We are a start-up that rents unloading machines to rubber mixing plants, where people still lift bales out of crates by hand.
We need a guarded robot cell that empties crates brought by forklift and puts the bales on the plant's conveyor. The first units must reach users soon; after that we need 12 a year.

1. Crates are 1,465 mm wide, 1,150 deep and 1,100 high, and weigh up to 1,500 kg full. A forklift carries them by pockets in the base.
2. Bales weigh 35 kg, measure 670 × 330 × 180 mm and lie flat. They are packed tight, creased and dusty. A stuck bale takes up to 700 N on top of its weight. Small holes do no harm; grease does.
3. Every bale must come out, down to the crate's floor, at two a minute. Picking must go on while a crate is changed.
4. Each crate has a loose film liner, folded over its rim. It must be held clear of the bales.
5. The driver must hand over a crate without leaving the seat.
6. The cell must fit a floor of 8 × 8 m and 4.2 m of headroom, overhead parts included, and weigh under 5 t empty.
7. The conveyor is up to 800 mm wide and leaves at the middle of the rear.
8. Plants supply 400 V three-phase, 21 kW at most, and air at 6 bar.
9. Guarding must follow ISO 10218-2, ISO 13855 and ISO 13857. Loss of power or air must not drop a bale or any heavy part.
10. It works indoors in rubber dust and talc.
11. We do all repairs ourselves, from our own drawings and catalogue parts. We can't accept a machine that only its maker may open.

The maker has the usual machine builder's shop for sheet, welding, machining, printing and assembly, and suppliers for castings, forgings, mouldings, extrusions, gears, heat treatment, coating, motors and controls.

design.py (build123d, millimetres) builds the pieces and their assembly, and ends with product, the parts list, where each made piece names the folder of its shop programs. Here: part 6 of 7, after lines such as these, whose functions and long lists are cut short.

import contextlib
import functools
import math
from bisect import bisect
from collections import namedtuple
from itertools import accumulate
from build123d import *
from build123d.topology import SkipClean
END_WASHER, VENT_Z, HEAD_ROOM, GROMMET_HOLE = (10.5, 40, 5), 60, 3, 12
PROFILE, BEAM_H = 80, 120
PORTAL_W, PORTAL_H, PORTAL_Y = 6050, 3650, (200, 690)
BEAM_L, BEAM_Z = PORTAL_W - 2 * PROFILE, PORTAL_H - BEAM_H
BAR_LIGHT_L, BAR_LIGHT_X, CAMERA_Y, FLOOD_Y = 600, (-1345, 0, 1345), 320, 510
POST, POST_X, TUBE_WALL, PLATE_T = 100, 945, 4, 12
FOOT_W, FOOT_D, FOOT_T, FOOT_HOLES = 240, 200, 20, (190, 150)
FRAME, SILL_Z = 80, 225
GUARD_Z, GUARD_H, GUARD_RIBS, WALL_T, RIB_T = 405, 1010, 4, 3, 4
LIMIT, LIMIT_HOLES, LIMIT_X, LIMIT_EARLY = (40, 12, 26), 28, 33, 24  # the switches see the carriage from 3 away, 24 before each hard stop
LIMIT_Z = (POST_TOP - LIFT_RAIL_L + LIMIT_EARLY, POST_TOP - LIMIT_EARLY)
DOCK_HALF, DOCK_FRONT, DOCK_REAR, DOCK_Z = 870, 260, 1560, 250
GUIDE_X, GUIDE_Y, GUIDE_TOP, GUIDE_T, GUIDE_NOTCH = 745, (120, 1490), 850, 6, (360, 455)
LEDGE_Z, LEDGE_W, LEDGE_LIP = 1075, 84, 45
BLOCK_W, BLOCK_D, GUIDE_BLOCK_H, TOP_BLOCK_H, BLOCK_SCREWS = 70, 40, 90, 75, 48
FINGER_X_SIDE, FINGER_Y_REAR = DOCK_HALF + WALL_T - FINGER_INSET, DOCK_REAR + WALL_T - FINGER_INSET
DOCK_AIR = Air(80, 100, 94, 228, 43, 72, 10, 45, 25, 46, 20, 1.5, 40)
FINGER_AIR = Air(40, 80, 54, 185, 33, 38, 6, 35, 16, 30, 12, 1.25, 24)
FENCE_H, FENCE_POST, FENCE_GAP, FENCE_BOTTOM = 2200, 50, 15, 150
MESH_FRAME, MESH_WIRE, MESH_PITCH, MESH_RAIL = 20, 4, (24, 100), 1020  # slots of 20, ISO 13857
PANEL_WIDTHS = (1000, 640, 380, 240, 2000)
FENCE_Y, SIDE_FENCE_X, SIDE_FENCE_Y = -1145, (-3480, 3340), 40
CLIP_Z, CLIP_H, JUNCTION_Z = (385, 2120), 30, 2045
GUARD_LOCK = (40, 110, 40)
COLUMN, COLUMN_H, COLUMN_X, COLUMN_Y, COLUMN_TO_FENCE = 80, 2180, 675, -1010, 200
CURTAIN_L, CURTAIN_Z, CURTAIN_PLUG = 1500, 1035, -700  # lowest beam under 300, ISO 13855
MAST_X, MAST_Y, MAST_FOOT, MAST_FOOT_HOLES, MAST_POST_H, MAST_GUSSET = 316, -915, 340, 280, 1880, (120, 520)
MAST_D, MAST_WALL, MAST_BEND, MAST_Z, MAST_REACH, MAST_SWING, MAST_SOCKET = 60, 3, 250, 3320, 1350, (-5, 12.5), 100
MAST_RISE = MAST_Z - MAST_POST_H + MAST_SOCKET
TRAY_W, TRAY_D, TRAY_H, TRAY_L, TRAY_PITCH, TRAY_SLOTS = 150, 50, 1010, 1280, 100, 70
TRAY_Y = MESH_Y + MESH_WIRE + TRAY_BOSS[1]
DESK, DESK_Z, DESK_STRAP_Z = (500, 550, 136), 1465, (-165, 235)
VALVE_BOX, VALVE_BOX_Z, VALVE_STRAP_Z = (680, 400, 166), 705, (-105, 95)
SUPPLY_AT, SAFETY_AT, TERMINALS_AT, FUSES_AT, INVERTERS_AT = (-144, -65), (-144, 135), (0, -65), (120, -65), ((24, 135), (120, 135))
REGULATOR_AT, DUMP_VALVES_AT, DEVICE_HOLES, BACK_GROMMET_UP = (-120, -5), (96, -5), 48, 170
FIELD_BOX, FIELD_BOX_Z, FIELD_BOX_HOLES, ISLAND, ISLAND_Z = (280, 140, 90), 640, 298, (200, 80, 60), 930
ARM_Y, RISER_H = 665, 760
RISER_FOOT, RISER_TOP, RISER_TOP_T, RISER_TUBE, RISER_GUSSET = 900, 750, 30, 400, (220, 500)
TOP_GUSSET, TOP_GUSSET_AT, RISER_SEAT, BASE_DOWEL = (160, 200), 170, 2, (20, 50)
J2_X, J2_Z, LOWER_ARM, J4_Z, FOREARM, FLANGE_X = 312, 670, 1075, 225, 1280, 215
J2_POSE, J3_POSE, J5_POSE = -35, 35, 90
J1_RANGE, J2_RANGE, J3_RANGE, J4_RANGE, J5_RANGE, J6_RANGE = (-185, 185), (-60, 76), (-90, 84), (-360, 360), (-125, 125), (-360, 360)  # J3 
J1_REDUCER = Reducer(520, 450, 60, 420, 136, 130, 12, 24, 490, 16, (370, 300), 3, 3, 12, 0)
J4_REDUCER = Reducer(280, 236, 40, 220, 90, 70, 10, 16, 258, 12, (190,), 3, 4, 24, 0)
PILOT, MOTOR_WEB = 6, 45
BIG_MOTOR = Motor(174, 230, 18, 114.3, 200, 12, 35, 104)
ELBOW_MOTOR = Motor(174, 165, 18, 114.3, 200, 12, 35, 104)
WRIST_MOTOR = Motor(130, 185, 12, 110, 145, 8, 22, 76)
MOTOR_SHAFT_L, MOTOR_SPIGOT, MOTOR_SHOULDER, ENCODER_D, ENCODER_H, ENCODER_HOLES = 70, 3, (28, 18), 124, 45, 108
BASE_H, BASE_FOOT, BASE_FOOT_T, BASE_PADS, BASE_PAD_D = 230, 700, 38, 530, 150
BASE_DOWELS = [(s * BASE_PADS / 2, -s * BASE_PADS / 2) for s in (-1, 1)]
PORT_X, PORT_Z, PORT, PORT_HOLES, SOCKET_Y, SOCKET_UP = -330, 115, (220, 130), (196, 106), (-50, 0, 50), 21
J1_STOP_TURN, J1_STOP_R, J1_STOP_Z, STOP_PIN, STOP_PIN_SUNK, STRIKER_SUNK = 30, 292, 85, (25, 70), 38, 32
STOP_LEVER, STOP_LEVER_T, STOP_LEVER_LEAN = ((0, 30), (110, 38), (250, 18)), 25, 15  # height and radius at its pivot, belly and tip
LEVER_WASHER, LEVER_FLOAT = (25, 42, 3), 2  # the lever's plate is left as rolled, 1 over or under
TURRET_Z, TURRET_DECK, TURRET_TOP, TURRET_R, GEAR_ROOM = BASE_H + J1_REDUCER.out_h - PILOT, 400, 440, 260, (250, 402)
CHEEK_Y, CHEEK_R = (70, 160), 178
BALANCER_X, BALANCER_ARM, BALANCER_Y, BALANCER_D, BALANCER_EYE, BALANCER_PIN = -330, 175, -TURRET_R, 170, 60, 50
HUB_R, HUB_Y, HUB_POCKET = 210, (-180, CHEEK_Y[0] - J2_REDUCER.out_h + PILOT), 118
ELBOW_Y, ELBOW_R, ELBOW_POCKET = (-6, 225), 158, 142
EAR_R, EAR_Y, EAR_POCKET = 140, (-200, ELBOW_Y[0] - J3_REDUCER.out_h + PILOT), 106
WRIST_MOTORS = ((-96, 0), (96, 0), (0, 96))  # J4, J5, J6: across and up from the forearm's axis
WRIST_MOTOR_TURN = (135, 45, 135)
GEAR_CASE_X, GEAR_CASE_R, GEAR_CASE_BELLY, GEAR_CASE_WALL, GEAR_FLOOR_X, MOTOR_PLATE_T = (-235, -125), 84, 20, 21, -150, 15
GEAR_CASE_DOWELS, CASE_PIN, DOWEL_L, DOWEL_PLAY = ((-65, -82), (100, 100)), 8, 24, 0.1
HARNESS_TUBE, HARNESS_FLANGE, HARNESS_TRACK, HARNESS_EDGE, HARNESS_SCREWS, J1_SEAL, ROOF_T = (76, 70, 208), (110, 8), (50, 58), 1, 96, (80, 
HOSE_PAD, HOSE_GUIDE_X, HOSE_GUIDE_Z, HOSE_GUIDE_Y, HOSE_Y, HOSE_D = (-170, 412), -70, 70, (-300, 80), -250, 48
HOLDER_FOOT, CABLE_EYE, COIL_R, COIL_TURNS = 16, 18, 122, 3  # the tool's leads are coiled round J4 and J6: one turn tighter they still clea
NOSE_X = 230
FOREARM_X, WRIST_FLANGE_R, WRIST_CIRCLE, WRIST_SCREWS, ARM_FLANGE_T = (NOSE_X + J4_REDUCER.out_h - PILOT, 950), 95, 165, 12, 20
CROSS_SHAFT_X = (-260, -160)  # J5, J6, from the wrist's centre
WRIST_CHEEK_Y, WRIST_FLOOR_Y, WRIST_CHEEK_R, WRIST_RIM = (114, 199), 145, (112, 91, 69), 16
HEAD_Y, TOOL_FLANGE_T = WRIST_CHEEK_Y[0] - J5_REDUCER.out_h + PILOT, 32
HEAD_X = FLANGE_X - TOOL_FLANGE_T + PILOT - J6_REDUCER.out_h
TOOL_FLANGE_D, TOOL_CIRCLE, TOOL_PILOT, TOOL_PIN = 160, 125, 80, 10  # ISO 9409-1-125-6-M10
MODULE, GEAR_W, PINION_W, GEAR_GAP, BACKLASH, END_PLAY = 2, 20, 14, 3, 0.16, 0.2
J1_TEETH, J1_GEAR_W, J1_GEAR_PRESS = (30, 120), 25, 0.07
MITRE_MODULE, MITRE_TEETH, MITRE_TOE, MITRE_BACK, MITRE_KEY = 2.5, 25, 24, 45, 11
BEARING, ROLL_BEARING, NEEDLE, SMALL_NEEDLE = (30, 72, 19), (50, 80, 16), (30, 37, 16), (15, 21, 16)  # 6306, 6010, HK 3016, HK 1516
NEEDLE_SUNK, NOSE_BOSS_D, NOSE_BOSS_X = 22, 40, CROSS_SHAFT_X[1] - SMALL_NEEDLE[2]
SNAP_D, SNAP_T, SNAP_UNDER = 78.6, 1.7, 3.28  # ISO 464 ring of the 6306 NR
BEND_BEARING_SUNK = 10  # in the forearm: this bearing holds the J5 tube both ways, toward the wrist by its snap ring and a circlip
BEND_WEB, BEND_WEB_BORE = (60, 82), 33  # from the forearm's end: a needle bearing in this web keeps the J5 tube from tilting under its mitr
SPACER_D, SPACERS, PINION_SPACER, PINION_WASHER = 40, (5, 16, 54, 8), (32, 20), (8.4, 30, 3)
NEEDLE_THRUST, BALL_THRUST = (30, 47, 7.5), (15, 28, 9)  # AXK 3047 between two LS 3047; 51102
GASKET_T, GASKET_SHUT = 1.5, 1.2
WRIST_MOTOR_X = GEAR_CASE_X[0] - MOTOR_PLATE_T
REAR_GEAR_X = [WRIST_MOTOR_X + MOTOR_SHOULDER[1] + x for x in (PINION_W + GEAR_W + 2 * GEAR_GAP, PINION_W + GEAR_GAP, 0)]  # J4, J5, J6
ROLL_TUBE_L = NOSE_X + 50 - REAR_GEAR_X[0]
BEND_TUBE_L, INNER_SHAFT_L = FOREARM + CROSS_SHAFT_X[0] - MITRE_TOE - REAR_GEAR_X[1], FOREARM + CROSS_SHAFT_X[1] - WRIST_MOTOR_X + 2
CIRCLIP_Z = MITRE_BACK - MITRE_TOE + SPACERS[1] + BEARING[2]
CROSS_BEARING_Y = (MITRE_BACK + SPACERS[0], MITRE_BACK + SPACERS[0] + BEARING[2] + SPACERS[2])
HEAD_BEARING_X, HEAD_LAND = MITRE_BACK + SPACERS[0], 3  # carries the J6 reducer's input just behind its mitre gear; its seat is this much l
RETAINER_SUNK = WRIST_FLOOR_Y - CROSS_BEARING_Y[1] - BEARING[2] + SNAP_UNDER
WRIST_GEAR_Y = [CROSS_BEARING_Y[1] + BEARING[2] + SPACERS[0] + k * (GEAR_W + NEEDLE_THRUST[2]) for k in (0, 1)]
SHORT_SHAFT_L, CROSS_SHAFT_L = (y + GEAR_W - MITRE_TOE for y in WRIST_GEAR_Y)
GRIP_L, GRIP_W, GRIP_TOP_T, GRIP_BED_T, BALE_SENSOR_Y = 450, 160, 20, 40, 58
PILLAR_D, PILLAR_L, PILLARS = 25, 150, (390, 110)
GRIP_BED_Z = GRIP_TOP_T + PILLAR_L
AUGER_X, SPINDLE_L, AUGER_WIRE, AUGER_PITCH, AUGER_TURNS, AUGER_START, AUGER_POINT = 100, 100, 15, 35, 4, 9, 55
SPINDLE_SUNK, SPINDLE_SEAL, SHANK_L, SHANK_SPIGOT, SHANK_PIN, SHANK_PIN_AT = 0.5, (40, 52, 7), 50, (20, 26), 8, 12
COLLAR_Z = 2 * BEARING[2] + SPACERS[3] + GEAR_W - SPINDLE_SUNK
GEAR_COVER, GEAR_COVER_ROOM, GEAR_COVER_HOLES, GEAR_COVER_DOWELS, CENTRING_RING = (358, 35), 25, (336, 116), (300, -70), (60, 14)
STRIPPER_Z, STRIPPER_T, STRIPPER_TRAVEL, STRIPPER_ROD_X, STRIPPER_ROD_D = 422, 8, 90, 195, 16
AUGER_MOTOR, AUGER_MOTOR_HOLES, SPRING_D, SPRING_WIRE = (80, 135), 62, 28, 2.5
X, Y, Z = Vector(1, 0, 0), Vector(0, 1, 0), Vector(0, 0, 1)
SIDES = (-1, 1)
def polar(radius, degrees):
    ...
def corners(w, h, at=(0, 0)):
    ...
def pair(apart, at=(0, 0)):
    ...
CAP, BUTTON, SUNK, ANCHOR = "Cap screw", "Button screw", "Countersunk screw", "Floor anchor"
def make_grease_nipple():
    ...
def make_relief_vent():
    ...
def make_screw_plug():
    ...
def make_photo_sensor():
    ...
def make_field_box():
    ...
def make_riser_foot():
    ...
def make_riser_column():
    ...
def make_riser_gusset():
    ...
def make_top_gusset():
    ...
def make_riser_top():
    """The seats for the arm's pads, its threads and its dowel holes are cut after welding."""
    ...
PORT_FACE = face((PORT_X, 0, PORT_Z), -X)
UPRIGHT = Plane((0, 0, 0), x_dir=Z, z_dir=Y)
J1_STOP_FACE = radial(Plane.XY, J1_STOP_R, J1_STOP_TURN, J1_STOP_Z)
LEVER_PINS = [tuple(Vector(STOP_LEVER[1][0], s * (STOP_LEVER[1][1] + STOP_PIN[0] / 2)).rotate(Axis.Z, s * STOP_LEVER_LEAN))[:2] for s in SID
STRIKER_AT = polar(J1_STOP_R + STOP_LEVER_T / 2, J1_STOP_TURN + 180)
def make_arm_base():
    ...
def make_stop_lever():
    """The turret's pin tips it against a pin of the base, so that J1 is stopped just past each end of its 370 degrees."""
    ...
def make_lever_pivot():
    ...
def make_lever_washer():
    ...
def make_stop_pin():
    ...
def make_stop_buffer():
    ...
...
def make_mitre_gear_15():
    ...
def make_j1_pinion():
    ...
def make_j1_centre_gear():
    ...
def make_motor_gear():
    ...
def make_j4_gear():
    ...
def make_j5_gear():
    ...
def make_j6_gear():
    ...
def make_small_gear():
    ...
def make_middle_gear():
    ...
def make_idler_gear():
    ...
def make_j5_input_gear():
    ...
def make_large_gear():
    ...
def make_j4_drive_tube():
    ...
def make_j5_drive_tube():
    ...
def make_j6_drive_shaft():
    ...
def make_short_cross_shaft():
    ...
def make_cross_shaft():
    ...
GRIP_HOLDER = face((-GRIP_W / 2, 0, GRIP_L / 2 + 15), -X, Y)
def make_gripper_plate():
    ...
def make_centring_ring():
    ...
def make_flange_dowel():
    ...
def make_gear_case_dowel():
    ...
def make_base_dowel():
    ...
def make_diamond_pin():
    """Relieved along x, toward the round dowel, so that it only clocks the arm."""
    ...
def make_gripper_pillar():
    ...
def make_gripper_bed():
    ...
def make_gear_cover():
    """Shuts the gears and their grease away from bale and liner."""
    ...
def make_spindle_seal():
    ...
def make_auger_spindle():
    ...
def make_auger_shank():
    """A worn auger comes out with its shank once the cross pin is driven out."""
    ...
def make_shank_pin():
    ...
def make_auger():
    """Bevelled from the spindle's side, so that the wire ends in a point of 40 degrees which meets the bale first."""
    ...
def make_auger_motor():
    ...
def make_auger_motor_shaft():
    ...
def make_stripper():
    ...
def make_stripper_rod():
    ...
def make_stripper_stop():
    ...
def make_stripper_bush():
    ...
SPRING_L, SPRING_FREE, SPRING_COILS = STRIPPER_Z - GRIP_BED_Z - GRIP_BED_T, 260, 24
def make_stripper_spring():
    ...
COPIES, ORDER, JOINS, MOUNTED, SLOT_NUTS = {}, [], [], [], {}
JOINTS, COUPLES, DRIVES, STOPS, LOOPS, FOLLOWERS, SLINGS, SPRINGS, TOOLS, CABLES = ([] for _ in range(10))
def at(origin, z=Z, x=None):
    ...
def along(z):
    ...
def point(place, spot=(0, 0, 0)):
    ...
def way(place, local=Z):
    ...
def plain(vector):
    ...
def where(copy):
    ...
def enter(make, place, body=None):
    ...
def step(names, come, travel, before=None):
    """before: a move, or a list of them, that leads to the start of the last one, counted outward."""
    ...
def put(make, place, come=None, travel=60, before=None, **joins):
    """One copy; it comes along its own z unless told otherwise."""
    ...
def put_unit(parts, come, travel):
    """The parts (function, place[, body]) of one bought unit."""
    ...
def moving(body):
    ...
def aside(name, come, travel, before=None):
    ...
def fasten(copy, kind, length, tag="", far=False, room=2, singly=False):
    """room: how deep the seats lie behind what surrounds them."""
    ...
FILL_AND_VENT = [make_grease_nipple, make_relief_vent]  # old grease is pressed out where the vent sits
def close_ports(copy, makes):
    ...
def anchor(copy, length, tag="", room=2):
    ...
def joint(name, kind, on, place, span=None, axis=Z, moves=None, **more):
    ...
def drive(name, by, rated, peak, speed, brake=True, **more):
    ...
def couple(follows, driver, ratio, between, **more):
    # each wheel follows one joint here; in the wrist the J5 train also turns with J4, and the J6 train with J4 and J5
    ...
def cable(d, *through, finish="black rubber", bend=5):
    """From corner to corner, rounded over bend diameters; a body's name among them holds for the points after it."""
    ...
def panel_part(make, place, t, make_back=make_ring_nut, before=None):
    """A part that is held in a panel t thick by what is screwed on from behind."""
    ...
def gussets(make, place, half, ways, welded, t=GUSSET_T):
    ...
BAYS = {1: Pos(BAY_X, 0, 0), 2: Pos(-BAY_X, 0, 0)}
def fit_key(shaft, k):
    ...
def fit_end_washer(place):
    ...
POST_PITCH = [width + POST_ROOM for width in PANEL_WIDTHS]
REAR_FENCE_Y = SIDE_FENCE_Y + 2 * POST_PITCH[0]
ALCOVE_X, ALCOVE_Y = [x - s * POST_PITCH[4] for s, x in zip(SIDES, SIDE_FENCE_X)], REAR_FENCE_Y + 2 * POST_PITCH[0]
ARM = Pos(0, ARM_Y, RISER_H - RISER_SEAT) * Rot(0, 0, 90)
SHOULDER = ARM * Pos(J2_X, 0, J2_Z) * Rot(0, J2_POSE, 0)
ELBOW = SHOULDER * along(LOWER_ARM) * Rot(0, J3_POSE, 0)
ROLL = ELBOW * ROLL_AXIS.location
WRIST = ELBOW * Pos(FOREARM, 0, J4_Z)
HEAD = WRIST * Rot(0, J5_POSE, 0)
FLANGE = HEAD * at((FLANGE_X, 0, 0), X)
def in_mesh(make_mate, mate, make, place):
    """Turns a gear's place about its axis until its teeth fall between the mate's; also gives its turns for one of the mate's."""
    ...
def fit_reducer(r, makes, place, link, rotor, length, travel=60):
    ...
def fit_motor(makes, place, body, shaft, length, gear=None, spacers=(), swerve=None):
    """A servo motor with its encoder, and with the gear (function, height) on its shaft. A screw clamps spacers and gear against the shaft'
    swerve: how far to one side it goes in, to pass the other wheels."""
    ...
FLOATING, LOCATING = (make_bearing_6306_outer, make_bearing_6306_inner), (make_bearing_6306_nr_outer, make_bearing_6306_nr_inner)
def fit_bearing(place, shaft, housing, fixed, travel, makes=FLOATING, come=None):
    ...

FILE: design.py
def build_shoulder():
    here = Pos(0, ARM_Y, 0)
    foot = put(make_riser_foot, here)
    column = put(make_riser_column, here * along(FOOT_T), weld=foot)
    gussets(make_riser_gusset, here * along(FOOT_T), RISER_TUBE / 2, (X, -X, Y, -Y), [foot, column], PLATE_T)
    deck = put(make_riser_top, ARM * along(RISER_SEAT - RISER_TOP_T), weld=column)
    for out in (X, -X, Y, -Y):
        for s in SIDES:
            gussets(make_top_gusset, where(deck) * at(Z.cross(out) * s * TOP_GUSSET_AT, -Z), RISER_TUBE / 2, (out,), [deck, column], PLATE_T)
    anchor(foot, 160)
    fasten(put(make_field_box, here * at((0, -RISER_TUBE / 2, FIELD_BOX_Z), -Y)), CAP, 16)
    for make, (x, y) in zip((make_base_dowel, make_diamond_pin), BASE_DOWELS):
        put(make, ARM * at((x, y, -BASE_DOWEL[1] / 2), Z, Vector(x, y).normalized()), press=deck)
    base = put(make_arm_base, ARM)
    fasten(base, CAP, 60)
    pivot = ARM * J1_STOP_FACE.location
    pins = [put(make_stop_pin, pivot * Pos(*spot, -STOP_PIN_SUNK), press=base) for spot in LEVER_PINS]
    with moving("stop lever"):
        lever = put(make_stop_lever, pivot * along(LEVER_FLOAT / 2) * Rot(0, 0, -STOP_LEVER_LEAN))
    with aside("lever pivot", way(pivot), 80):
        put(make_lever_pivot, pivot)
        put(make_lever_washer, pivot * along(STOP_LEVER_T + LEVER_FLOAT), way(pivot, -Z))
    joint("stop lever", "hinge", "floor", where(lever), (0, 2 * STOP_LEVER_LEAN))
    STOPS.extend({"joint": "stop lever", "at": end, "between": [lever, pin]} for end, pin in zip((0, 2 * STOP_LEVER_LEAN), pins))
    with aside("connector plate", way(ARM, -X), 40):
        port = put(make_connector_plate, ARM * PORT_FACE.location)
        fasten(put(make_motor_socket, where(port) * Pos(0, -SOCKET_UP, WALL_T)), BUTTON, 8)
        for make, y in zip((make_signal_socket, make_signal_socket, make_harness_socket), SOCKET_Y):
            panel_part(make, where(port) * Pos(y, SOCKET_UP, WALL_T), WALL_T)
    fasten(port, BUTTON, 10)
    j1 = ARM * along(BASE_H)
    case, _, tube = fit_reducer(J1_REDUCER, (make_j1_reducer_case, make_j1_reducer_output, make_j1_reducer_input), j1, "turret", ("J1 input", j1), 80)
    with moving("J1 input"):
        wheel = put(make_j1_centre_gear, j1 * along(J1_REDUCER.out_h + 5), press=tube)
        put(make_j1_shaft_seal, where(wheel) * along(J1_GEAR_W - J1_SEAL[2] - 1), press=tube)
    joint("J1", "hinge", "floor", j1, J1_RANGE, moves="turret")
    joint("J1 input", "hinge", "turret", j1)
    couple("J1 input", "J1", RATIOS["J1"], [tube, _], unit=True)
    main_motor = (make_main_motor_stator, make_main_motor_rotor)
    with moving("turret"):
        turret = put(make_turret, ARM)
        fasten(turret, CAP, 60)
        close_ports(turret, [*FILL_AND_VENT, make_screw_plug, make_screw_plug, *FILL_AND_VENT])
        striker = put(make_stop_pin, ARM * at((*STRIKER_AT, TURRET_Z + STRIKER_SUNK), -Z), press=turret)
        FOLLOWERS.append({"joint": "stop lever", "between": [lever, striker], "pushed": True})
        fasten(put(make_harness_tube, ARM * at((0, 0, ROOF_Z + HARNESS_FLANGE[1]), -Z), Z, HARNESS_TUBE[2] + 5), CAP, 20)
        flange = ARM * at(J1_MOTOR_FACE.origin, -Z)
        shaft, ratio = in_mesh(make_j1_centre_gear, where(wheel), make_j1_pinion, flange)
        down = flange.position.Z - where(wheel).position.Z - J1_GEAR_W
        *motor, pinion = fit_motor(main_motor, flange, "J1 rotor", shaft, 40, (make_j1_pinion, down))
        couple("J1 rotor", "J1 input", ratio, [pinion, wheel])
        drive("J1", motor, 4900, 12250, 130)
        j2, flange = ARM * J2_FACE.location, ARM * at(J2_MOTOR_FACE.origin, -Y)
        link = SHOULDER * UPRIGHT.location
        case, output, sleeve_ = put_unit([(make_j2_reducer_case, j2), (make_j2_reducer_output, link * at((0, 0, CHEEK_Y[0]), -Z), "lower arm"), (make_j2_reducer_input, j2, "J2 rotor")], way(j2), 60)
        fasten(case, CAP, 70)
        *motor, _ = fit_motor(main_motor, flange, "J2 rotor", flange, 40)
        joint("J2", "hinge", "turret", SHOULDER, [a - J2_POSE for a in J2_RANGE], Y, "lower arm")
        couple("J2 rotor", "J2", -RATIOS["J2"], [sleeve_, output], unit=True)
        drive("J2", motor, 4900, 12250, 115)
    with moving("lower arm"):
        arm = put(make_lower_arm, link, way(ARM, -Y), 40)
        fasten(arm, CAP, 50, "shoulder", room=120)
        close_ports(arm, [make_screw_plug] * 8)
        for name, lugs, ends, pose, post in (("J2", J2_BUFFERS, J2_RANGE, J2_POSE, turret), ("J3", J3_BUFFERS, J3_RANGE, J3_POSE, "Elbow housing-1")):
            for lug, end in zip(lugs, ends):
                STOPS.append({"joint": name, "at": end - pose, "between": [put(make_stop_buffer, link * lug.location, travel=18), post]})
        fasten(put(make_shoulder_cover, link * at((0, 0, HUB_Y[0]), -Z)), BUTTON, 10)
    fixed, swung = point(ARM, BALANCER_FACE.origin), point(link, (0, -BALANCER_ARM, BALANCER_Y))
    eyes = [at(eye, way(ARM, -Y), (swung - fixed).normalized()) for eye in (fixed, swung)]
    put_unit([(make_balancer_case, eyes[0], "balancer"), (make_balancer_rod, eyes[1], "balancer rod")], way(ARM, -Y), 80)
    for eye, body in zip(eyes, ("turret", "lower arm")):
        with moving(body):
            put(make_balancer_pin, eye, travel=110)
    joint("balancer", "hinge", "turret", eyes[0])
    joint("balancer rod", "slide", "balancer", eyes[0] * along(BALANCER_EYE / 2), axis=X)
    LOOPS.append({"between": ["balancer rod", "lower arm"], "at": plain(swung), "axis": plain(way(eyes[1]))})
    return arm

def build_upper_arm(arm):
    """The gear trains are timed from the wrist back to the motors."""
    def toward_cheek(x):
        return WRIST * at((x, 0, 0), Y)

    def toward_elbow(x):
        return WRIST * at((x, 0, 0), -X)
    j5, j6 = WRIST * J5_FACE.location, HEAD * J6_FACE.location
    j5_wheel, j6_mitre = toward_cheek(0) * along(WRIST_GEAR_Y[0]), HEAD * at((0, 0, 0), X)
    idler, idler_ratio = in_mesh(make_j5_input_gear, j5_wheel, make_idler_gear, toward_cheek(CROSS_SHAFT_X[1]))
    short, short_ratio = in_mesh(make_idler_gear, idler, make_small_gear, toward_cheek(CROSS_SHAFT_X[0]))
    bend, bend_ratio = in_mesh(make_mitre_gear_30, short, make_mitre_gear_30, toward_elbow(CROSS_SHAFT_X[0]))
    centre, centre_ratio = in_mesh(make_mitre_gear_30, j6_mitre, make_mitre_gear_30, toward_cheek(0))
    cross, cross_ratio = in_mesh(make_large_gear, centre, make_middle_gear, toward_cheek(CROSS_SHAFT_X[1]))
    inner, inner_ratio = in_mesh(make_mitre_gear_30, cross, make_mitre_gear_15, toward_elbow(CROSS_SHAFT_X[1]))
    ahead, left = way(ROLL), way(ELBOW, Y)

    j3, link = ELBOW * J3_FACE.location, where(arm) * Pos(LOWER_ARM, 0, 0)
    with moving("elbow"), aside("elbow", left, 400):
        housing = put(make_elbow_housing, ELBOW)
        close_ports(housing, [*FILL_AND_VENT, *FILL_AND_VENT, make_relief_vent])
        put(make_hose_holder, ELBOW * NOSE_HOLDER.location)
        case, output, sleeve_ = put_unit([(make_j3_reducer_case, j3), (make_j3_reducer_output, link * at((0, 0, ELBOW_Y[0]), -Z), "lower arm"), (make_j3_reducer_input, j3, "J3 rotor")], way(j3), 60)
        fasten(case, CAP, 70)
        flange = ELBOW * at(J3_MOTOR_FACE.origin, -Y)
        *motor, _ = fit_motor((make_elbow_motor_stator, make_elbow_motor_rotor), flange, "J3 rotor", flange, 40)
    with moving("lower arm"):
        fasten(arm, CAP, 50, "elbow", room=120)
        fasten(put(make_elbow_cover, link * at((0, 0, EAR_Y[0]), -Z)), BUTTON, 10)
    joint("J3", "hinge", "lower arm", ELBOW, [a - J3_POSE for a in J3_RANGE], Y, "elbow")
    couple("J3 rotor", "J3", RATIOS["J3"], [sleeve_, output], unit=True)
    drive("J3", motor, 3700, 9300, 125)

    j4 = ROLL * along(NOSE_X)
    with moving("elbow"):
        _, output, sleeve_ = fit_reducer(J4_REDUCER, (make_j4_reducer_case, make_j4_reducer_output, make_j4_reducer_input), j4, "forearm", ("J4 tube", j4), 60)
    joint("J4", "hinge", "elbow", j4, J4_RANGE, moves="forearm")
    joint("J4 tube", "hinge", "elbow", j4)
    couple("J4 tube", "J4", RATIOS["J4"], [sleeve_, output], unit=True)
    with moving("J4 tube"), aside("J4 tube", -ahead, ROLL_TUBE_L + 60):
        tube = put(make_j4_drive_tube, ROLL * along(REAR_GEAR_X[0]), press=sleeve_)
        put(make_needle_bearing_30, where(tube), -ahead, 30, press=tube)
        fit_bearing(ROLL * along(GEAR_FLOOR_X), tube, housing, "elbow", 60, (make_bearing_6010_outer, make_bearing_6010_inner), -ahead)
        for k in (0, 1):
            fit_key(tube, k)
        put(make_j4_spacer, where(tube) * along(GEAR_W), -ahead, 50)
        wheels = [put(make_j4_gear, where(tube), -ahead, 30, press=tube)]
    with moving("forearm"):
        forearm = put(make_forearm, ROLL * along(FOREARM_X[0]))
        fasten(forearm, CAP, 40, "elbow", room=10, singly=True)
        put(make_needle_bearing_30, ROLL * along(FOREARM_X[1] - BEND_WEB[0] - NEEDLE[2]), travel=BEND_WEB[1], press=forearm)
    with moving("J5 tube"):
        with aside("J5 tube", ahead, BEND_TUBE_L + 20):
            shaft = put(make_j5_drive_tube, bend * along(MITRE_TOE))
            for end in (at((0, 0, 0), -Z), along(BEND_TUBE_L)):
                put(make_needle_bearing_15, where(shaft) * end * along(-NEEDLE_SUNK - SMALL_NEEDLE[2]), press=shaft)
            put(make_circlip, where(shaft) * along(CIRCLIP_Z), ahead, snap=shaft)
            fit_bearing(ROLL * along(FOREARM_X[1] - BEND_BEARING_SUNK), shaft, forearm, "forearm", 80, LOCATING)
            put(make_spacer_16, bend * along(MITRE_BACK), ahead)
            fit_key(shaft, 0)
            mitres_ = [put(make_mitre_gear_30, bend, ahead, 40, press=shaft)]
        fit_key(shaft, 1)
        wheels.append(put(make_j5_gear, where(shaft) * along(BEND_TUBE_L - GEAR_W), press=shaft))
    with moving("J6 shaft"):
        with aside("J6 shaft", ahead, INNER_SHAFT_L + 20):
            shaft = put(make_j6_drive_shaft, inner)
            put(make_ball_thrust_bearing, bend * along(MITRE_TOE - BALL_THRUST[2]), ahead, 140)
            put(make_j6_spacer, inner * along(MITRE_BACK), ahead, 140)
            fit_key(shaft, 0)
            mitres_.append(put(make_mitre_gear_15, inner, ahead, press=shaft))
        tube_end = inner * along(FOREARM + CROSS_SHAFT_X[1] - REAR_GEAR_X[1])
        put(make_thrust_washer, tube_end * along(END_PLAY))
        fit_key(shaft, 1)
        wheels.append(put(make_j6_gear, tube_end * along(GEAR_GAP), press=shaft))
    joint("J5 tube", "hinge", "forearm", bend)
    joint("J6 shaft", "hinge", "forearm", inner)
    motors = []
    with moving("elbow"):
        rear = ELBOW * at((GEAR_CASE_X[0], 0, J4_Z), -X, -Y)
        for spot in GEAR_CASE_DOWELS:
            put(make_gear_case_dowel, rear * Pos(*spot, -DOWEL_L / 2), press=housing)
        lid = put(make_motor_plate, rear)
        fasten(lid, CAP, 25, room=8)
        put(make_needle_bearing_15, rear, press=lid)
        close_ports(lid, [make_grease_nipple])
        for k, (body, wheel, spot) in enumerate(zip(("J4 tube", "J5 tube", "J6 shaft"), wheels, WRIST_MOTORS)):
            flange = ROLL * Pos(*spot, WRIST_MOTOR_X) * Rot(0, 0, WRIST_MOTOR_TURN[k])
            shaft, ratio = in_mesh(*COPIES[wheel], make_motor_gear, flange)
            stack = list(accumulate((PINION_W if i == 2 - k else PINION_SPACER[1] for i in range(2)), initial=MOTOR_SHOULDER[1]))
            gear, swerve = (make_motor_gear, stack.pop(2 - k)), way(ROLL, Vector(*spot).normalized()) * (2.5 * MODULE)
            *motor, pinion = fit_motor((make_wrist_motor_stator, make_wrist_motor_rotor), flange, f"J{k + 4} rotor", shaft, 25, gear, stack, swerve)
            couple(f"J{k + 4} rotor", body, ratio, [pinion, wheel])
            motors.append(motor)
        fasten(put(make_hose_guide, ELBOW * HOSE_FACE.location), CAP, 20)

    with moving("forearm"):
        with aside("wrist", ahead, 200):
            wrist = put(make_wrist_housing, WRIST)
            put(make_needle_bearing_15, toward_elbow(CROSS_SHAFT_X[1]), travel=200, press=wrist)
        fasten(forearm, CAP, 40, "wrist", room=10, singly=True)
        close_ports(wrist, 2 * FILL_AND_VENT)
        put(make_cable_holder, WRIST * WRIST_HOLDER.location)
        case, output, sleeve_ = put_unit([(make_j5_reducer_case, j5), (make_j5_reducer_output, HEAD * J5_FACE.location, "wrist head"), (make_j5_reducer_input, j5, "J5 input")], -left, 60)
        fasten(case, CAP, 45)
    joint("J5", "hinge", "forearm", WRIST, [a - J5_POSE for a in J5_RANGE], Y, "wrist head")
    joint("J5 input", "hinge", "forearm", j5_wheel)
    couple("J5 input", "J5", RATIOS["J5"], [sleeve_, output], unit=True)
    with moving("J5 input"):
        for y, come in ((MITRE_BACK + NEEDLE_THRUST[2] + 1, -left), (WRIST_GEAR_Y[0] + 2, left)):
            put(make_needle_bearing_30, toward_cheek(0) * along(y), come, 60, press=sleeve_)
    gears = {}
    for body, apex, make_shaft, length, come in (("J5 cross shaft", short, make_short_cross_shaft, SHORT_SHAFT_L, left), ("J6 cross shaft", cross, make_cross_shaft, CROSS_SHAFT_L, left),
                                                 ("J6 centre shaft", centre, make_cross_shaft, CROSS_SHAFT_L, -left)):
        with moving(body):
            with aside(body, come, length + 30):
                shaft = put(make_shaft, apex * along(MITRE_TOE))
                if come == left:
                    put(make_spacer_5, apex * along(MITRE_BACK), travel=length)
                    for y, makes, make_spacer in zip(CROSS_BEARING_Y, (FLOATING, LOCATING), (make_spacer_54, make_spacer_5)):
                        fit_bearing(apex * along(y), shaft, wrist, "forearm", length, makes)
                        put(make_spacer, apex * along(y + BEARING[2]), travel=length)
                else:
                    put(make_needle_thrust_bearing, apex * along(MITRE_BACK), travel=length)
                fit_key(shaft, 0)
                gears[body] = shaft, put(make_mitre_gear_30, apex, -left, 40, press=shaft)
        joint(body, "hinge", "forearm" if come == left else "wrist head", apex)
    with moving("forearm"):
        for x in CROSS_SHAFT_X:
            fasten(put(make_bearing_retainer, toward_cheek(x) * along(WRIST_FLOOR_Y - RETAINER_SUNK)), SUNK, 12, room=65)
    with moving("J5 input"):
        wheel = put(make_j5_input_gear, j5_wheel, press=sleeve_)
    with moving("J5 idler"), aside("J5 idler", left, 60):
        loose = put(make_idler_gear, idler * along(WRIST_GEAR_Y[0] + END_PLAY / 2))
        put(make_needle_bearing_30, where(loose) * along(2), press=loose)
    joint("J5 idler", "hinge", "forearm", idler)
    spurs = []
    for body, make, y in (("J5 cross shaft", make_small_gear, WRIST_GEAR_Y[0]), ("J6 cross shaft", make_middle_gear, WRIST_GEAR_Y[1]), ("J6 centre shaft", make_large_gear, WRIST_GEAR_Y[1])):
        with moving(body):
            shaft = gears[body][0]
            if y == WRIST_GEAR_Y[1]:
                put(make_needle_thrust_bearing, where(shaft) * along(y - NEEDLE_THRUST[2] - MITRE_TOE))
            fit_key(shaft, 1)
            spurs.append(put(make, where(shaft) * along(y - MITRE_TOE), press=shaft))
    with moving("forearm"):
        gasket = put(make_wrist_gasket, toward_cheek(0) * along(WRIST_CHEEK_Y[1]))
        fasten(put(make_wrist_cover, where(gasket) * along(GASKET_SHUT)), BUTTON, 16)
    couple("J5 idler", "J5 input", idler_ratio, [loose, wheel])
    couple("J5 cross shaft", "J5 idler", short_ratio, [spurs[0], loose])
    couple("J5 tube", "J5 cross shaft", bend_ratio, [mitres_[0], gears["J5 cross shaft"][1]])

    with moving("wrist head"):
        head = put(make_wrist_head, HEAD, -left)
        fasten(head, CAP, 40)
        close_ports(head, FILL_AND_VENT)
        put(make_cable_holder, HEAD * HEAD_HOLDER.location)
        with aside("J6 reducer", way(j6), HEAD_X):
            case, output, sleeve_ = put_unit([(make_j6_reducer_case, j6), (make_j6_reducer_output, j6, "gripper"), (make_j6_reducer_input, j6, "J6 input")], Z, 10)
            with moving("J6 input"):
                fit_bearing(j6_mitre * along(HEAD_BEARING_X), sleeve_, head, "wrist head", 60, (make_bearing_6306_open_outer, make_bearing_6306_open_inner), -way(j6))
                put(make_spacer_5, j6_mitre * along(MITRE_BACK), -way(j6))
                fit_key(sleeve_, 0)
                mitre = put(make_mitre_gear_30, j6_mitre, -way(j6), 40, press=sleeve_)
        fasten(case, CAP, 40)
    joint("J6", "hinge", "wrist head", j6, J6_RANGE, moves="gripper")
    joint("J6 input", "hinge", "wrist head", j6)
    couple("J6 input", "J6", RATIOS["J6"], [sleeve_, output], unit=True)
    couple("J6 centre shaft", "J6 input", centre_ratio, [gears["J6 centre shaft"][1], mitre])
    couple("J6 cross shaft", "J6 centre shaft", cross_ratio, [spurs[1], spurs[2]])
    couple("J6 shaft", "J6 cross shaft", inner_ratio, [mitres_[1], gears["J6 cross shaft"][1]])
    drive("J4", motors[0], 940, 2450, 180)
    drive("J5", motors[1], 940, 2450, 180, **{"with": "J4"})
    drive("J6", motors[2], 490, 1250, 260, **{"with": "J5"})  # and with J4


def build_gripper():
    def flat(z, length=GRIP_L):
        return FLANGE * at((-length / 2, 0, z), X, Y)
    out, bed_end = way(FLANGE), GRIP_BED_Z + GRIP_BED_T
    with moving("gripper"):
        flange = put(make_tool_flange, FLANGE * along(-TOOL_FLANGE_T))
        fasten(flange, CAP, 30)
        put(make_flange_dowel, FLANGE * Pos(TOOL_CIRCLE / 2, 0, -DOWEL_L / 2), press=flange)
        TOOLS.append({"on": flange, "at": plain(FLANGE.position), "payload_kg": 165})  # of which the gripper takes 45
        with aside("gripper frame", out, 40):
            lid = put(make_gripper_plate, flat(GRIP_TOP_T / 2))
            step([enter(make_gripper_pillar, FLANGE * Pos(*spot, GRIP_TOP_T)) for spot in corners(*PILLARS)], out, 20)
            fasten(lid, CAP, 40)
            put(make_centring_ring, FLANGE * at((0, 0, PILOT), -Z), press=lid)
            put(make_cable_holder, where(lid) * GRIP_HOLDER.location)
        fasten(lid, CAP, 40, "flange")
        with aside("auger head", out, PILLAR_L):
            bed = put(make_gripper_bed, flat(GRIP_BED_Z + GRIP_BED_T / 2))
            here = FLANGE * along(GRIP_BED_Z)
            motor = put_unit([(make_auger_motor, here), (make_auger_motor_shaft, here, "auger drive")], -out, 80)
            fasten(bed, CAP, 40, "motor")
            with moving("auger drive"):
                pinion = put(make_small_gear, FLANGE * along(bed_end + 3), press=motor[1])
            joint("auger drive", "hinge", "gripper", here)
            drive("auger drive", motor, 38, 80, 1050, brake=False)
            rods, spindles = [FLANGE * Pos(s * STRIPPER_ROD_X, 0, GRIP_BED_Z) for s in SIDES], {}
            for s, rod in zip(SIDES, rods):
                put(make_stripper_bush, rod, press=bed)
                body = f"auger {'ab'[s > 0]}"
                axis, ratio = in_mesh(make_small_gear, where(pinion), make_middle_gear, FLANGE * Pos(s * AUGER_X, 0, GRIP_BED_Z - SNAP_UNDER))
                with moving(body):
                    with aside(body, out, SPINDLE_L + 10):
                        spindles[body] = spindle = put(make_auger_spindle, axis * along(SPINDLE_SUNK))
                        fit_key(spindle, 0)
                        wheel = put(make_middle_gear, where(spindle) * along(COLLAR_Z - GEAR_W), -out, SPINDLE_L, press=spindle)
                        put(make_spacer_8, axis * along(2 * BEARING[2]), -out)
                    for k, makes in ((2, FLOATING), (1, LOCATING)):
                        fit_bearing(axis * at((0, 0, k * BEARING[2]), -Z), spindle, bed, "gripper", AUGER_MOTOR[1] + 50, makes)
                    fit_end_washer(axis * at((0, 0, 0), -Z))
                fasten(put(make_bearing_retainer, FLANGE * at((s * AUGER_X, 0, GRIP_BED_Z), -Z)), SUNK, 12)
                joint(body, "hinge", "gripper", axis)
                couple(body, "auger drive", ratio, [wheel, pinion])
            for spot in pair(GEAR_COVER_DOWELS[0], (0, GEAR_COVER_DOWELS[1])):
                put(make_gear_case_dowel, FLANGE * Pos(*spot, bed_end - DOWEL_L / 2), press=bed)
            with aside("gear cover", out, 80):
                cover = put(make_gear_cover, flat(bed_end + GEAR_COVER[1] / 2, GEAR_COVER[0]))
                for s in SIDES:
                    put(make_spindle_seal, FLANGE * Pos(s * AUGER_X, 0, bed_end + GEAR_COVER[1] - SPINDLE_SEAL[2]), press=cover)
                close_ports(cover, FILL_AND_VENT[:1] + [make_screw_plug])
                put(make_photo_sensor, FLANGE * Pos(0, BALE_SENSOR_Y, bed_end + GEAR_COVER[1]))
                fasten(cover, CAP, 25, "sensor", room=25)
            fasten(cover, CAP, 25, room=25)
            for body, spindle in spindles.items():
                with moving(body):
                    with aside(f"{body} shank", out, 40):
                        shank = put(make_auger_shank, where(spindle) * along(SPINDLE_L - SHANK_SPIGOT[1]))
                        put(make_auger, where(spindle) * along(SPINDLE_L + AUGER_START), weld=shank)
                    put(make_shank_pin, where(spindle) * at((0, -SPINDLE_SEAL[0] / 2, SPINDLE_L - SHANK_PIN_AT), Y), travel=42, press=[spindle, shank])
            springs = [put(make_stripper_spring, rod * along(GRIP_BED_T)) for rod in rods]
            with moving("stripper"):
                with aside("stripper", out, STRIPPER_Z - GRIP_BED_Z + 20):
                    stripper = put(make_stripper, FLANGE * along(STRIPPER_Z))
                    step([enter(make_stripper_rod, rod) for rod in rods], -out, 20)
                    fasten(stripper, SUNK, 20)
                stops = [put(make_stripper_stop, rod * at((0, 0, 0), -Z)) for rod in rods]
                for stop in stops:
                    fasten(stop, CAP, 40)
        fasten(bed, CAP, 60, room=30, singly=True)
    joint("stripper", "slide", "gripper", rods[0], (0, STRIPPER_TRAVEL), -Z)
    STOPS.extend([{"joint": "stripper", "at": 0, "between": [stops[0], bed]}, {"joint": "stripper", "at": STRIPPER_TRAVEL, "between": [stops[0], lid]}])
    SPRINGS.extend({"copy": spring, "from": ["gripper", plain(where(spring).position)], "to": ["stripper", plain(point(where(spring), (0, 0, SPRING_L)))]} for spring in springs)


# ---------------------------------------------------------------- cables, hoses and air tubes
MAIN_POWER_D, POWER_D = 13, 10  # screened 4 x 2.5 and 4 x 1.5 mm2, each with a pair for the brake
SIGNAL_D, SWITCH_D, TRUNK_D, WIRE_D, AIR_D, AIR_BLUE = 6, 4, 12, 3, 8, "#1668e0 plastic"
EARTH_GREEN = "#7fb51e plastic"
FIELD_Y, FIELD_Z = ARM_Y - RISER_TUBE / 2 - FIELD_BOX[2] / 2, FIELD_BOX_Z - FIELD_BOX[1] / 2
FRONT_Y, UNDER_DOCK = FENCE_Y - FENCE_POST / 2 - TRUNK_D, 330


def spots(place, *local):
    return [point(place, spot) for spot in local]


def lead(copy, spot, out, length=40):
    """A plug on a copy, and the straight length of cable behind it."""
    return spots(where(copy), spot, Vector(spot) + out * length)


def run(start, *moves):
    """Goes on from the last of some points; each move is an axis and the coordinate that it reaches."""
    way_points = [Vector(p) for p in start]
    for axis, to in moves:
        way_points.append(way_points[-1] + axis * (to - way_points[-1].dot(axis)))
    return way_points


def motor_leads(stator, m, encoder):
    power = POWER_D if m is WRIST_MOTOR else MAIN_POWER_D
    return (power, lead(stator, (m.side / 2 + 16, 0, 30 - m.length), X, 32)), (SIGNAL_D, lead(f"Encoder-{encoder}", (*polar(58, -45), 24), (X - Y).normalized(), 45))


def through_eye(holder_copy, bore, shift=0, reach=25):
    return spots(where(holder_copy), *((s * reach, 0, HOLDER_FOOT + bore / 2 + shift) for s in SIDES))


def coil(place, r, z0, z1, start, turns):
    """The corners of a loose coil round a joint's axis, eight to a turn."""
    count = round(8 * turns)
    return spots(place, *((*polar(r / math.cos(math.pi / 8), start + 45 * k), z0 + (z1 - z0) * k / count) for k in range(1, count)))


def wire_arm():
    guide, hose_start = "Hose guide-1", Vector(200, -215, TURRET_TOP - 10)

    def up_the_bore(socket, x, y):
        return *socket, point(ARM, (x, y, point(ARM.inverse(), socket[1]).Z)), "turret"
    power = [lead("Motor socket-1", (18 * k - 45, 0, -14), -Z, 90) for k in range(6)]
    signal = [lead(f"Signal socket-{1 + k // 3}", (*polar(5, 120 * k), -14), -Z, 90) for k in range(6)]
    tool = [lead("Harness socket-1", (x, 0, -14), -Z, 90) for x in (-4, 5)]
    leads = [*motor_leads("Main motor stator-1", BIG_MOTOR, 1), *motor_leads("Main motor stator-2", BIG_MOTOR, 2)]
    ways = [[(-15, -5, 644)], [(-26, 8, 470), (-22, 60, 540), (-15, 110, 620), (-15, 110, 698)],
            [(-16, 20, 475), (-16, 250, 475), (447, 315, 475)], [(0, 30, 460), (0, 270, 460), (440, 369, 460), (440, 369, 760)]]
    for (d, plug), socket, local in zip(leads, (power[0], signal[0], power[1], signal[1]), ways):
        cable(d, *up_the_bore(socket, *local[0][:2]), *spots(ARM, *local), *plug[::-1])
    hosed = [(MAIN_POWER_D, power[2], 0, 0), *((POWER_D, socket, 12, 90 * k) for k, socket in enumerate((*power[3:], tool[0]))),
             *((SIGNAL_D, socket, 13 + 6 * (k // 4), 45 + 90 * k) for k, socket in enumerate((*signal[2:], tool[1])))]
    for (d, socket, *in_hose), (x, y) in zip(hosed, [(8, -5), *(polar(26, 190 + 29 * k) for k in range(9))]):
        end = hose_start + Vector(20, *polar(*in_hose))
        cable(d, *up_the_bore(socket, x, y), *spots(ARM, (x, y, TURRET_TOP + 45), (x + 50, end.Y, TURRET_TOP + 30), (150, end.Y, end.Z), end))
    cable(HOSE_D, "turret", *spots(ARM, hose_start, hose_start + X * 210), "lower arm", *spots(SHOULDER, (80, -215, 0), (-10, -215, 400), (-70, -235, 820)),
          "elbow", *spots(ELBOW, (-200, HOSE_Y, 90)), *lead(guide, (HOSE_GUIDE_X, HOSE_Y, HOSE_GUIDE_Z - 10), -Z, 190)[::-1], bend=8)
    cable(HOSE_D, "elbow", *lead(guide, (HOSE_GUIDE_X, HOSE_GUIDE_Y[1] - 30, HOSE_GUIDE_Z), Y, 250), *spots(ELBOW, (-210, 310, 220)),
          through_eye("Hose holder-1", HOSE_D + 1, reach=200)[0], through_eye("Hose holder-1", HOSE_D + 1)[1], bend=8)
    for d, shift, plug, round_gripper in ((POWER_D, -3, lead("Auger motor-1", (0, -AUGER_MOTOR[0] / 2, -100), -Y, 62), []),
                                          (SIGNAL_D, 5, lead("Photo sensor-1", (0, 14, 12), Y, 30), [(0, -110, 110), (80, -60, 110), (80, 60, 110), (0, 102, 110)])):
        wrist, head, gripper = (through_eye(f"Cable holder-{k}", CABLE_EYE, shift) for k in (1, 2, 3))
        round_forearm = coil(ROLL, COIL_R + shift, FOREARM_X[0] + 70, FOREARM_X[1] - 70, 0, COIL_TURNS + 0.5)
        round_flange = coil(FLANGE, COIL_R + shift, -58, -16, 165, COIL_TURNS + 0.25)
        cable(d, "elbow", *through_eye("Hose holder-1", HOSE_D + 1, shift, 90), *round_forearm[:12], "forearm", *round_forearm[12:], *wrist[::-1],
              *spots(WRIST, (-170, -170 - shift, 150), (60, -170 - shift, 170)), "wrist head", *spots(HEAD, (-10, -160 - shift, 70)), *head, *round_flange[:12],
              "gripper", *round_flange[12:], *gripper, *spots(FLANGE, *round_gripper), *plug[::-1], bend=12)
    for k, (y, way_round) in enumerate((((-130, -190), [(-440, -225, 360)]), ((50, 70), [(-440, 195, 360)]), ((-60, -90), []))):
        for (d, plug), socket in zip(motor_leads(f"Wrist motor stator-{k + 1}", WRIST_MOTOR, k + 4), y):
            cable(d, "elbow", *plug, *spots(ELBOW, *way_round), *lead(guide, (HOSE_GUIDE_X - (42 if socket > 0 else 36), socket, HOSE_GUIDE_Z), -X, 60)[::-1], bend=10)
    for (d, plug), socket in zip(motor_leads("Elbow motor stator-1", ELBOW_MOTOR, 3), (40, 60)):
        out = point(ELBOW.inverse(), plug[-1])
        cable(d, "elbow", *plug, *spots(ELBOW, (out.X, 265 + d, out.Z), (60, 265 + d, 330)), *lead(guide, (HOSE_GUIDE_X + 42, socket, HOSE_GUIDE_Z), X, 80)[::-1], bend=8)


def field_drop(x, row=0):
    """From a socket under the field box down onto the riser's foot."""
    return run([(x, FIELD_Y + 25 * row, FIELD_Z)], (Z, FOOT_T + TRUNK_D * (2 + row)))


def through_tray(x):
    """From the field box along the floor tray, and out under the front panel."""
    return run(field_drop(x, -1), (Y, TRAY_Y + 180), (Z, FENCE_BOTTOM - 40), (X, math.copysign(100, x) + x), (Y, FRONT_Y - abs(x) / 4))


def gland_way(n, inside=50, outside=50):
    return spots(where(f"Gland-{n}"), (0, 0, 20 + outside), (0, 0, -12 - inside))


def up_the_tray(lane):
    """Along the bottom of the floor tray, up the upright one, through the mesh and a gland into the operator panel."""
    x, gland = 28 * (lane - 2), gland_way(7 + lane, outside=70)
    rising = run([(x, TRAY_Y + TRAY_L - 20 * lane, TRAY_D + 20)], (Y, -60), (Z, FOOT_T), (Y, TRAY_Y + TRAY_D / 2), (Z, TRAY_H + 20))
    return [*rising, Vector(gland[0].X, rising[-1].Y, gland[0].Z), *gland]


def out_of_column(n):
    """A light curtain's lead: into its column, and out through the gland."""
    return [*lead(f"Light curtain-{n}", (CURTAIN_PLUG, 0, 0), -Z, COLUMN / 2), *spots(where(f"Column gland-{n}"), (0, 0, -COLUMN / 2), (0, 0, 75))]


def wire_bay(n, bay):
    x, s, island = bay.position.X, math.copysign(1, bay.position.X), f"Valve island-{n}"
    back = DOCK_REAR + WALL_T + ISLAND[2] / 4

    def port(u, up):
        return lead(island, (u, -up * ISLAND[1] / 2, ISLAND[2] / 4), Y * -up)[0]
    for k, (d, finish) in enumerate(((TRUNK_D, AIR_BLUE), (POWER_D, "black rubber"))):
        end = port(-s * (90 - 15 * k), -1)
        cable(d, *run(field_drop(s * (130 - 15 * k), 1), (X, s * (480 + 15 * k)), (Y, DOCK_REAR - 40 + 15 * k), (X, end.X), (Y, back + 60), (Z, DOCK_Z)), end - Z * 120, end, finish=finish)
    for k, d in enumerate((POWER_D, SIGNAL_D)):  # motor with brake, and encoder
        tray, socket = up_the_tray(2 * (len(BAYS) - n) + 1 + k), lead(f"Gate inverter-{3 - n}", (16 * k - 24, -65, 76), -Y, 40 + 12 * n)
        start = run(lead(f"Lift motor-{n}", (24 * k - 12, 215, 90), Y, 180 + 14 * k), (Z, tray[0].Z), (X, s * (520 + 14 * k)), (Y, tray[0].Y))
        cable(d, *start, *tray, Vector(tray[-1].X, socket[1].Y, tray[-1].Z + 60), Vector(tray[-1].X, socket[1].Y, socket[1].Z), *socket[::-1], bend=3.5)
    for k in range(3):
        for end, z in enumerate((-DOCK_AIR.cap / 2, DOCK_AIR.cap / 2 - DOCK_AIR.length)):
            lane = 2 * k + end
            start, to = lead(f"Dock cylinder-{3 * n - 2 + k}", (DOCK_AIR.width / 2 + 16, 0, z), X, 50 + 10 * lane), port(50 - 12 * lane, -1)
            moves = [(Z, GUIDE_TOP - 10 * lane), (X, x + DOCK_HALF + 35), (Y, back), (X, to.X)] if k < 2 else [(Z, 120 + 10 * end), (Y, back), (X, to.X)]
            cable(AIR_D, *run(start[:1] if k < 2 else start, *moves), to, finish=AIR_BLUE)
        for end, z in enumerate((-FINGER_AIR.cap / 2, FINGER_AIR.cap / 2 - FINGER_AIR.length)):
            to, cylinder = port((-60, 80, 50)[k] + 12 * end, 1), f"Liner cylinder-{3 * n - 2 + k}"
            start = [*lead(cylinder, (FINGER_AIR.width / 2 + 16, 0, z), X, 45), point(where(cylinder), (FINGER_AIR.width / 2 + 61, back - FINGER_Y_REAR, z))]
            moves = [(Z, LEDGE_Z - 40 - 10 * end), (Y, back), (X, to.X)] if k < 2 else []
            cable(AIR_D, *run(start, *moves), to, finish=AIR_BLUE, bend=3.5)
        to = port(-20 - 6 * k, -1) + Y * 9  # the two position switches of a cylinder share a cable
        start = lead(f"Dock cylinder-{3 * n - 2 + k}", (DOCK_AIR.width / 2 - 3, 20, -DOCK_AIR.length / 2), X, 40)
        moves = [(Z, GUIDE_TOP - 50 - 6 * k), (X, x + DOCK_HALF + 35)] if k < 2 else [(Z, 110)]
        cable(SWITCH_D, *run(start, *moves, (Y, to.Y), (X, to.X)), to)
        to, start = port((-80, 30, 20)[k], 1), lead(cylinder, (3 - FINGER_AIR.width / 2, 0, -FINGER_AIR.length / 2), -X, 30)
        start.append(start[-1] + way(where(cylinder), Y) * (back - FINGER_Y_REAR))
        cable(SWITCH_D, *run(start, (Z, LEDGE_Z - 62 - 6 * k), (Y, back), (X, to.X)), to)
    for k in range(len(LIMIT_Z)):
        start, socket = lead(f"Limit switch-{2 * n - 1 + k}", (0, LIMIT[1] / 2, LIMIT[2] / 2), Y, 18), s * (44 + 8 * k)
        cable(SWITCH_D, *run(start, (Y, POST / 2 + 6 * k), (Z, FENCE_BOTTOM - 6 * k), (Y, UNDER_DOCK - 20), (X, s * 580), (Z, FOOT_T + 3 * TRUNK_D + 6 * k), (X, socket), (Y, FIELD_Y), (Z, FIELD_Z)))
    for k, side in enumerate(SIDES):
        to = port(-30 - 10 * k, -1)
        cable(SIGNAL_D, *run(lead(f"Photo sensor-{4 * n - 2 + k}", (0, 14, 12), Y, 45), (Y, 375), (Z, 150), (X, to.X), (Y, back)), to)
        to, plug = port(-50 - 10 * k, -1), point(where(f"Photo sensor-{4 * n + 1 - k}"), (0, 0, 12)) - X * (side * BLOCK_W / 2)
        start = run([plug], (X, plug.X - side * 35), (Z, plug.Z - 70), (X, plug.X + side * 110), (Z, plug.Z), (X, x + side * 700))
        loop = [(x + side * 760, 255, 1400), (x + side * 900, 255, 1300), (x + side * 900, 255, LEDGE_Z - 80)]
        cable(SIGNAL_D, f"gate {n}", *start, "floor", *run(loop, (Y, 850 + 10 * k), (Z, FENCE_BOTTOM - 15), (X, to.X), (Y, back)), to, bend=10)

def wire_portal():
    y, z = PORTAL_Y[1] - PROFILE / 2 - SIGNAL_D, PORTAL_H - 25
    for k, s in enumerate(SIDES):
        flood, camera = f"Flood light-{k + 1}", f"Camera-{k + 1}"
        ends = [lead(f"Bar light-{2 * k + 1}", (t * (BAR_LIGHT_L / 2 - 35), 0, 30), X * t, 32) for t in (s, -s)]
        feeds = [(70, lead(flood, (s * 40, 0, 40), X * s)), (80, lead(camera, (s * 45, 0, 30), X * s, 90))] + [(100, ends[0])] * (s > 0)
        for lane, (outlet, plug) in enumerate(feeds):
            rising = run(field_drop(s * outlet), (Y, UNDER_DOCK + 10 * lane), (X, s * 620), (Z, FENCE_BOTTOM + 10), (X, s * (BEAM_L / 2 - 15 - 10 * lane)), (Y, y), (Z, z))
            cable(SIGNAL_D, *run(rising, (X, plug[1].X), (Y, y if plug is ends[0] else plug[1].Y)), *plug[::-1])
        middle = lead("Bar light-2", (s * (BAR_LIGHT_L / 2 - 35), 0, 30), X * s, 70)
        cable(SIGNAL_D, *run(ends[1], (Z, z + 5), (X, middle[1].X)), *middle[::-1])


def wire_guards():
    for k, s in enumerate(SIDES):
        cable(POWER_D, *run(out_of_column(2 * k + 1), (Z, 110)), *run([(s * 570, COLUMN_Y - 90, 130)], (X, s * 110), (Y, TRAY_Y + 280), (X, s * 64), (Z, FOOT_T + TRUNK_D)), *field_drop(s * 64, -1)[::-1], bend=3.5)
        cable(SIGNAL_D, *run(out_of_column(2 * k + 2), (Y, COLUMN_Y + 180), (X, SIDE_FENCE_X[k] - s * 32), (Z, FENCE_BOTTOM + 10), (Y, UNDER_DOCK - 10), (X, s * 600), (Z, FOOT_T + 2 * TRUNK_D), (X, s * 90)),
              *field_drop(s * 90)[::-1])
        for lane, start in enumerate((out_of_column(5 + k), run(lead("Door interlock-1", (0, GUARD_LOCK[1] / 2, 20), Y), (Y, REAR_FENCE_Y + POST_PITCH[0] - 32)))[:2 - k]):
            socket = field_drop(s * (100 - 10 * lane), 1)
            cable(SIGNAL_D, *run(start, (X, ALCOVE_X[k] - s * (32 + 8 * lane)), (Z, FENCE_BOTTOM + 10), (Y, REAR_FENCE_Y - 130), (Z, socket[1].Z), (X, s * (560 + 8 * lane)), (Y, socket[1].Y)), *socket[::-1])
        vent = point(where(f"Mast post-{k + 1}"), (FRAME / 4, 0, VENT_Z))
        in_mast = spots(where(f"Mast-{k + 1}"), (MAST_REACH - 40, 0, MAST_RISE), (0.6 * MAST_BEND, 0, MAST_RISE), (0, 0, MAST_RISE - 0.6 * MAST_BEND), (0, 0, 0))
        cable(5, *run([*in_mast, vent], (Y, MAST_Y + MAST_FOOT), (X, s * 10), (Z, FOOT_T + TRUNK_D)), *field_drop(s * 10, -1)[::-1])
    edge, rail = PANEL_WIDTHS[0] / 2, FENCE_BOTTOM + MESH_RAIL
    cable(TRUNK_D, *lead("Signal tower-1", (-12, 0, 40), -X, 50), (edge - 25, FRONT_Y - 30, FENCE_H + 15), *lead("Junction box-1", (-10, 43, 24), Y, 60)[::-1])
    box, (blue_high, blue_low, black), panel = where("Valve cabinet-1"), (gland_way(n, 130, 130) for n in (1, 2, 3)), where("Panel case-1")
    for lane, (gland, y) in enumerate(((blue_high, 55), (blue_low, -50))):
        valve = lead("Dump valves-1", (55, y, 50), X, 30)
        cable(TRUNK_D, *through_tray(22 + 14 * lane), (edge - 15 * lane, FRONT_Y - 30, FENCE_BOTTOM), *gland, *valve[::-1], finish=AIR_BLUE, bend=10)
    tied = FENCE_BOTTOM + MESH_FRAME / 2
    spare = [(-200, FRONT_Y - 20, 215), (-400, FRONT_Y - 20, 205), (-400, FRONT_Y - 28, 110), (-90, FRONT_Y - 28, 110), (-60, FRONT_Y, tied), (-edge - 10, FRONT_Y, tied)]
    cable(TRUNK_D, *through_tray(-22), *spare, *black, *lead("Air service unit-1", (-40, 0, 40), -X, 60)[::-1], bend=4.5)
    cable(TRUNK_D, *spots(box, (REGULATOR_AT[0] + 40, REGULATOR_AT[1], 40), (DUMP_VALVES_AT[0] - 55, DUMP_VALVES_AT[1], 40)), finish=AIR_BLUE)
    cable(SIGNAL_D, *run(field_drop(-36, -1), (Y, TRAY_Y + 40), (Z, VALVE_BOX_Z + 60), (Y, TRAY_Y + 80), (X, DUMP_VALVES_AT[0]), (Z, VALVE_BOX_Z + BACK_GROMMET_UP)),
          *lead("Dump valves-1", (0, 65, 40), Y, BACK_GROMMET_UP - DUMP_VALVES_AT[1] - 65)[::-1])
    ends = (run(lead("Safety controller-1", (45, -30, 40), X, 30), (Z, DESK_Z - 150)), lead("Fuse block-1", (20, -45, 30), -Y, 60), run(lead("Safety controller-1", (45, 0, 55), X, 30), (Z, DESK_Z - 170)))
    starts = [[*through_tray(x), *run([(x, FRONT_Y, tied + up)], (X, edge - up), (Z, rail - 40))] for x, up in ((-50, 20), (50, 0))]
    starts.append([*lead("Junction box-1", (0, -43, 24), -Y, 70), (edge - 10, FRONT_Y, JUNCTION_Z - 200), (edge - 10, FRONT_Y, rail - 20)])
    for k, (start, end) in enumerate(zip(starts, ends)):
        cable(TRUNK_D, *start, *gland_way(k + 4, inside=35), *end[::-1], bend=3.5)
    mains, switch = up_the_tray(0), lead("Main switch-1", (25, 0, 55), X, 10)
    cable(TRUNK_D, *run(field_drop(mains[0].X, 1), (Y, FIELD_Y - 120), (Z, mains[0].Z)), *mains[:-1], *run(switch, (X, mains[-1].X))[::-1], bend=3)
    wire_panel(panel)


def wire_panel(panel):
    def level(height):
        return Y, point(panel, (0, 0, height)).Y

    def wire(a, b, height, body="floor", **more):
        """From plug to plug, at a height over the back of the case."""
        cable(WIRE_D, body, *run(a, level(height)), *run(b, level(height))[::-1], **more)

    def door_wire(lane, a, b, height, **more):
        """Passes from the door to the case along the hinge, so that opening only twists it."""
        beside_hinge = run(a, level(100), (Z, DESK_Z + 170 + 4 * lane), (X, DESK[0] / 2 - 14 - 4 * (lane % 3)), level(DESK[2] - 4 * (lane // 3)))
        in_case = run(beside_hinge[-1:], (Z, DESK_Z - 150 - 4 * lane), level(height), (X, b[-1].X))
        cable(WIRE_D, "panel door", *beside_hinge, "floor", *in_case[1:], *run(b, level(height))[::-1], **more)

    def safety(x, height=60):
        return lead("Safety controller-1", (x, -50, height), -Y, 25)
    for lane, pole in enumerate(SIDES):
        def branch(k):
            return lead("Fuse block-1", (20 * pole + 6 * k, 45, 50), Y, 15)
        wire(lead("Terminal rail-1", (-35 + 4 * pole, -45, 30), -Y, 15), lead("Power supply-1", (8 * pole, -75, 50), -Y, 15), 84)
        wire(lead("Power supply-1", (20 * pole, 75, 50), Y, 15), branch(0), 88)
        wire(branch(1), safety(38 * pole, 40), 92)
        door_wire(lane, spots(where("Touch panel-1"), (150 + 4 * pole, 100, -50)), branch(2), 88)
        for k, contact in enumerate(SIDES):
            door_wire(2 + 2 * k + lane, spots(where("Emergency stop button-1"), (4 * pole, 4 * contact, -45)), safety((20 + 8 * k) * pole), 90 + 4 * k)
        for name in ("Start", "Halt", "Home", "Reset", "Power"):
            button = where(f"{name} button-1")
            wire(spots(button, (4 * pole, 0, -45)), spots(button, (4 * pole, 95, -50)), 92, "panel door")
    door_wire(6, spots(where("Touch panel-1"), (130, 100, -50)), safety(0), 90)  # field bus
    wire(lead("Terminal rail-1", (-20, -45, 30), -Y, 15), lead("Power supply-1", (24, -75, 50), -Y, 15), 78, finish=EARTH_GREEN)
    wire(lead("Terminal rail-1", (-12, -45, 20), -Y, 15), spots(where("Earth stud-1"), (0, 0, 18)), 44, finish=EARTH_GREEN)
    door_wire(7, spots(where("Earth stud-2"), (0, 0, 18)), spots(where("Earth stud-1"), (0, 0, 18)), 84, finish=EARTH_GREEN)
    for k in (1, 2):
        cable(SIGNAL_D, *lead(f"Gate inverter-{k}", (-24, -65, 20 * k), -Y, 30), *lead("Terminal rail-1", (40 * k - 60, 45, 20 * k), Y, 30)[::-1])  # mains
        for lane in range(4):  # safe torque off A and B, their common, and the field bus
            cable(WIRE_D, *lead("Safety controller-1", (45 - 20 * k, 50, 20 + 12 * lane), Y, 25 + 12 * k), *lead(f"Gate inverter-{k}", (0, 65, 20 + 12 * lane), Y, 10 + 12 * k)[::-1])
    cable(POWER_D, *run(lead("Main switch-1", (0, 18, 70), Z, 35), (X, TERMINALS_AT[0] + 25)), point(where("Terminal rail-1"), (25, -45, 48)), bend=3)


def lay_cables():
    wire_arm()
    for n, bay in BAYS.items():
        wire_bay(n, bay)
    wire_portal()
    wire_guards()
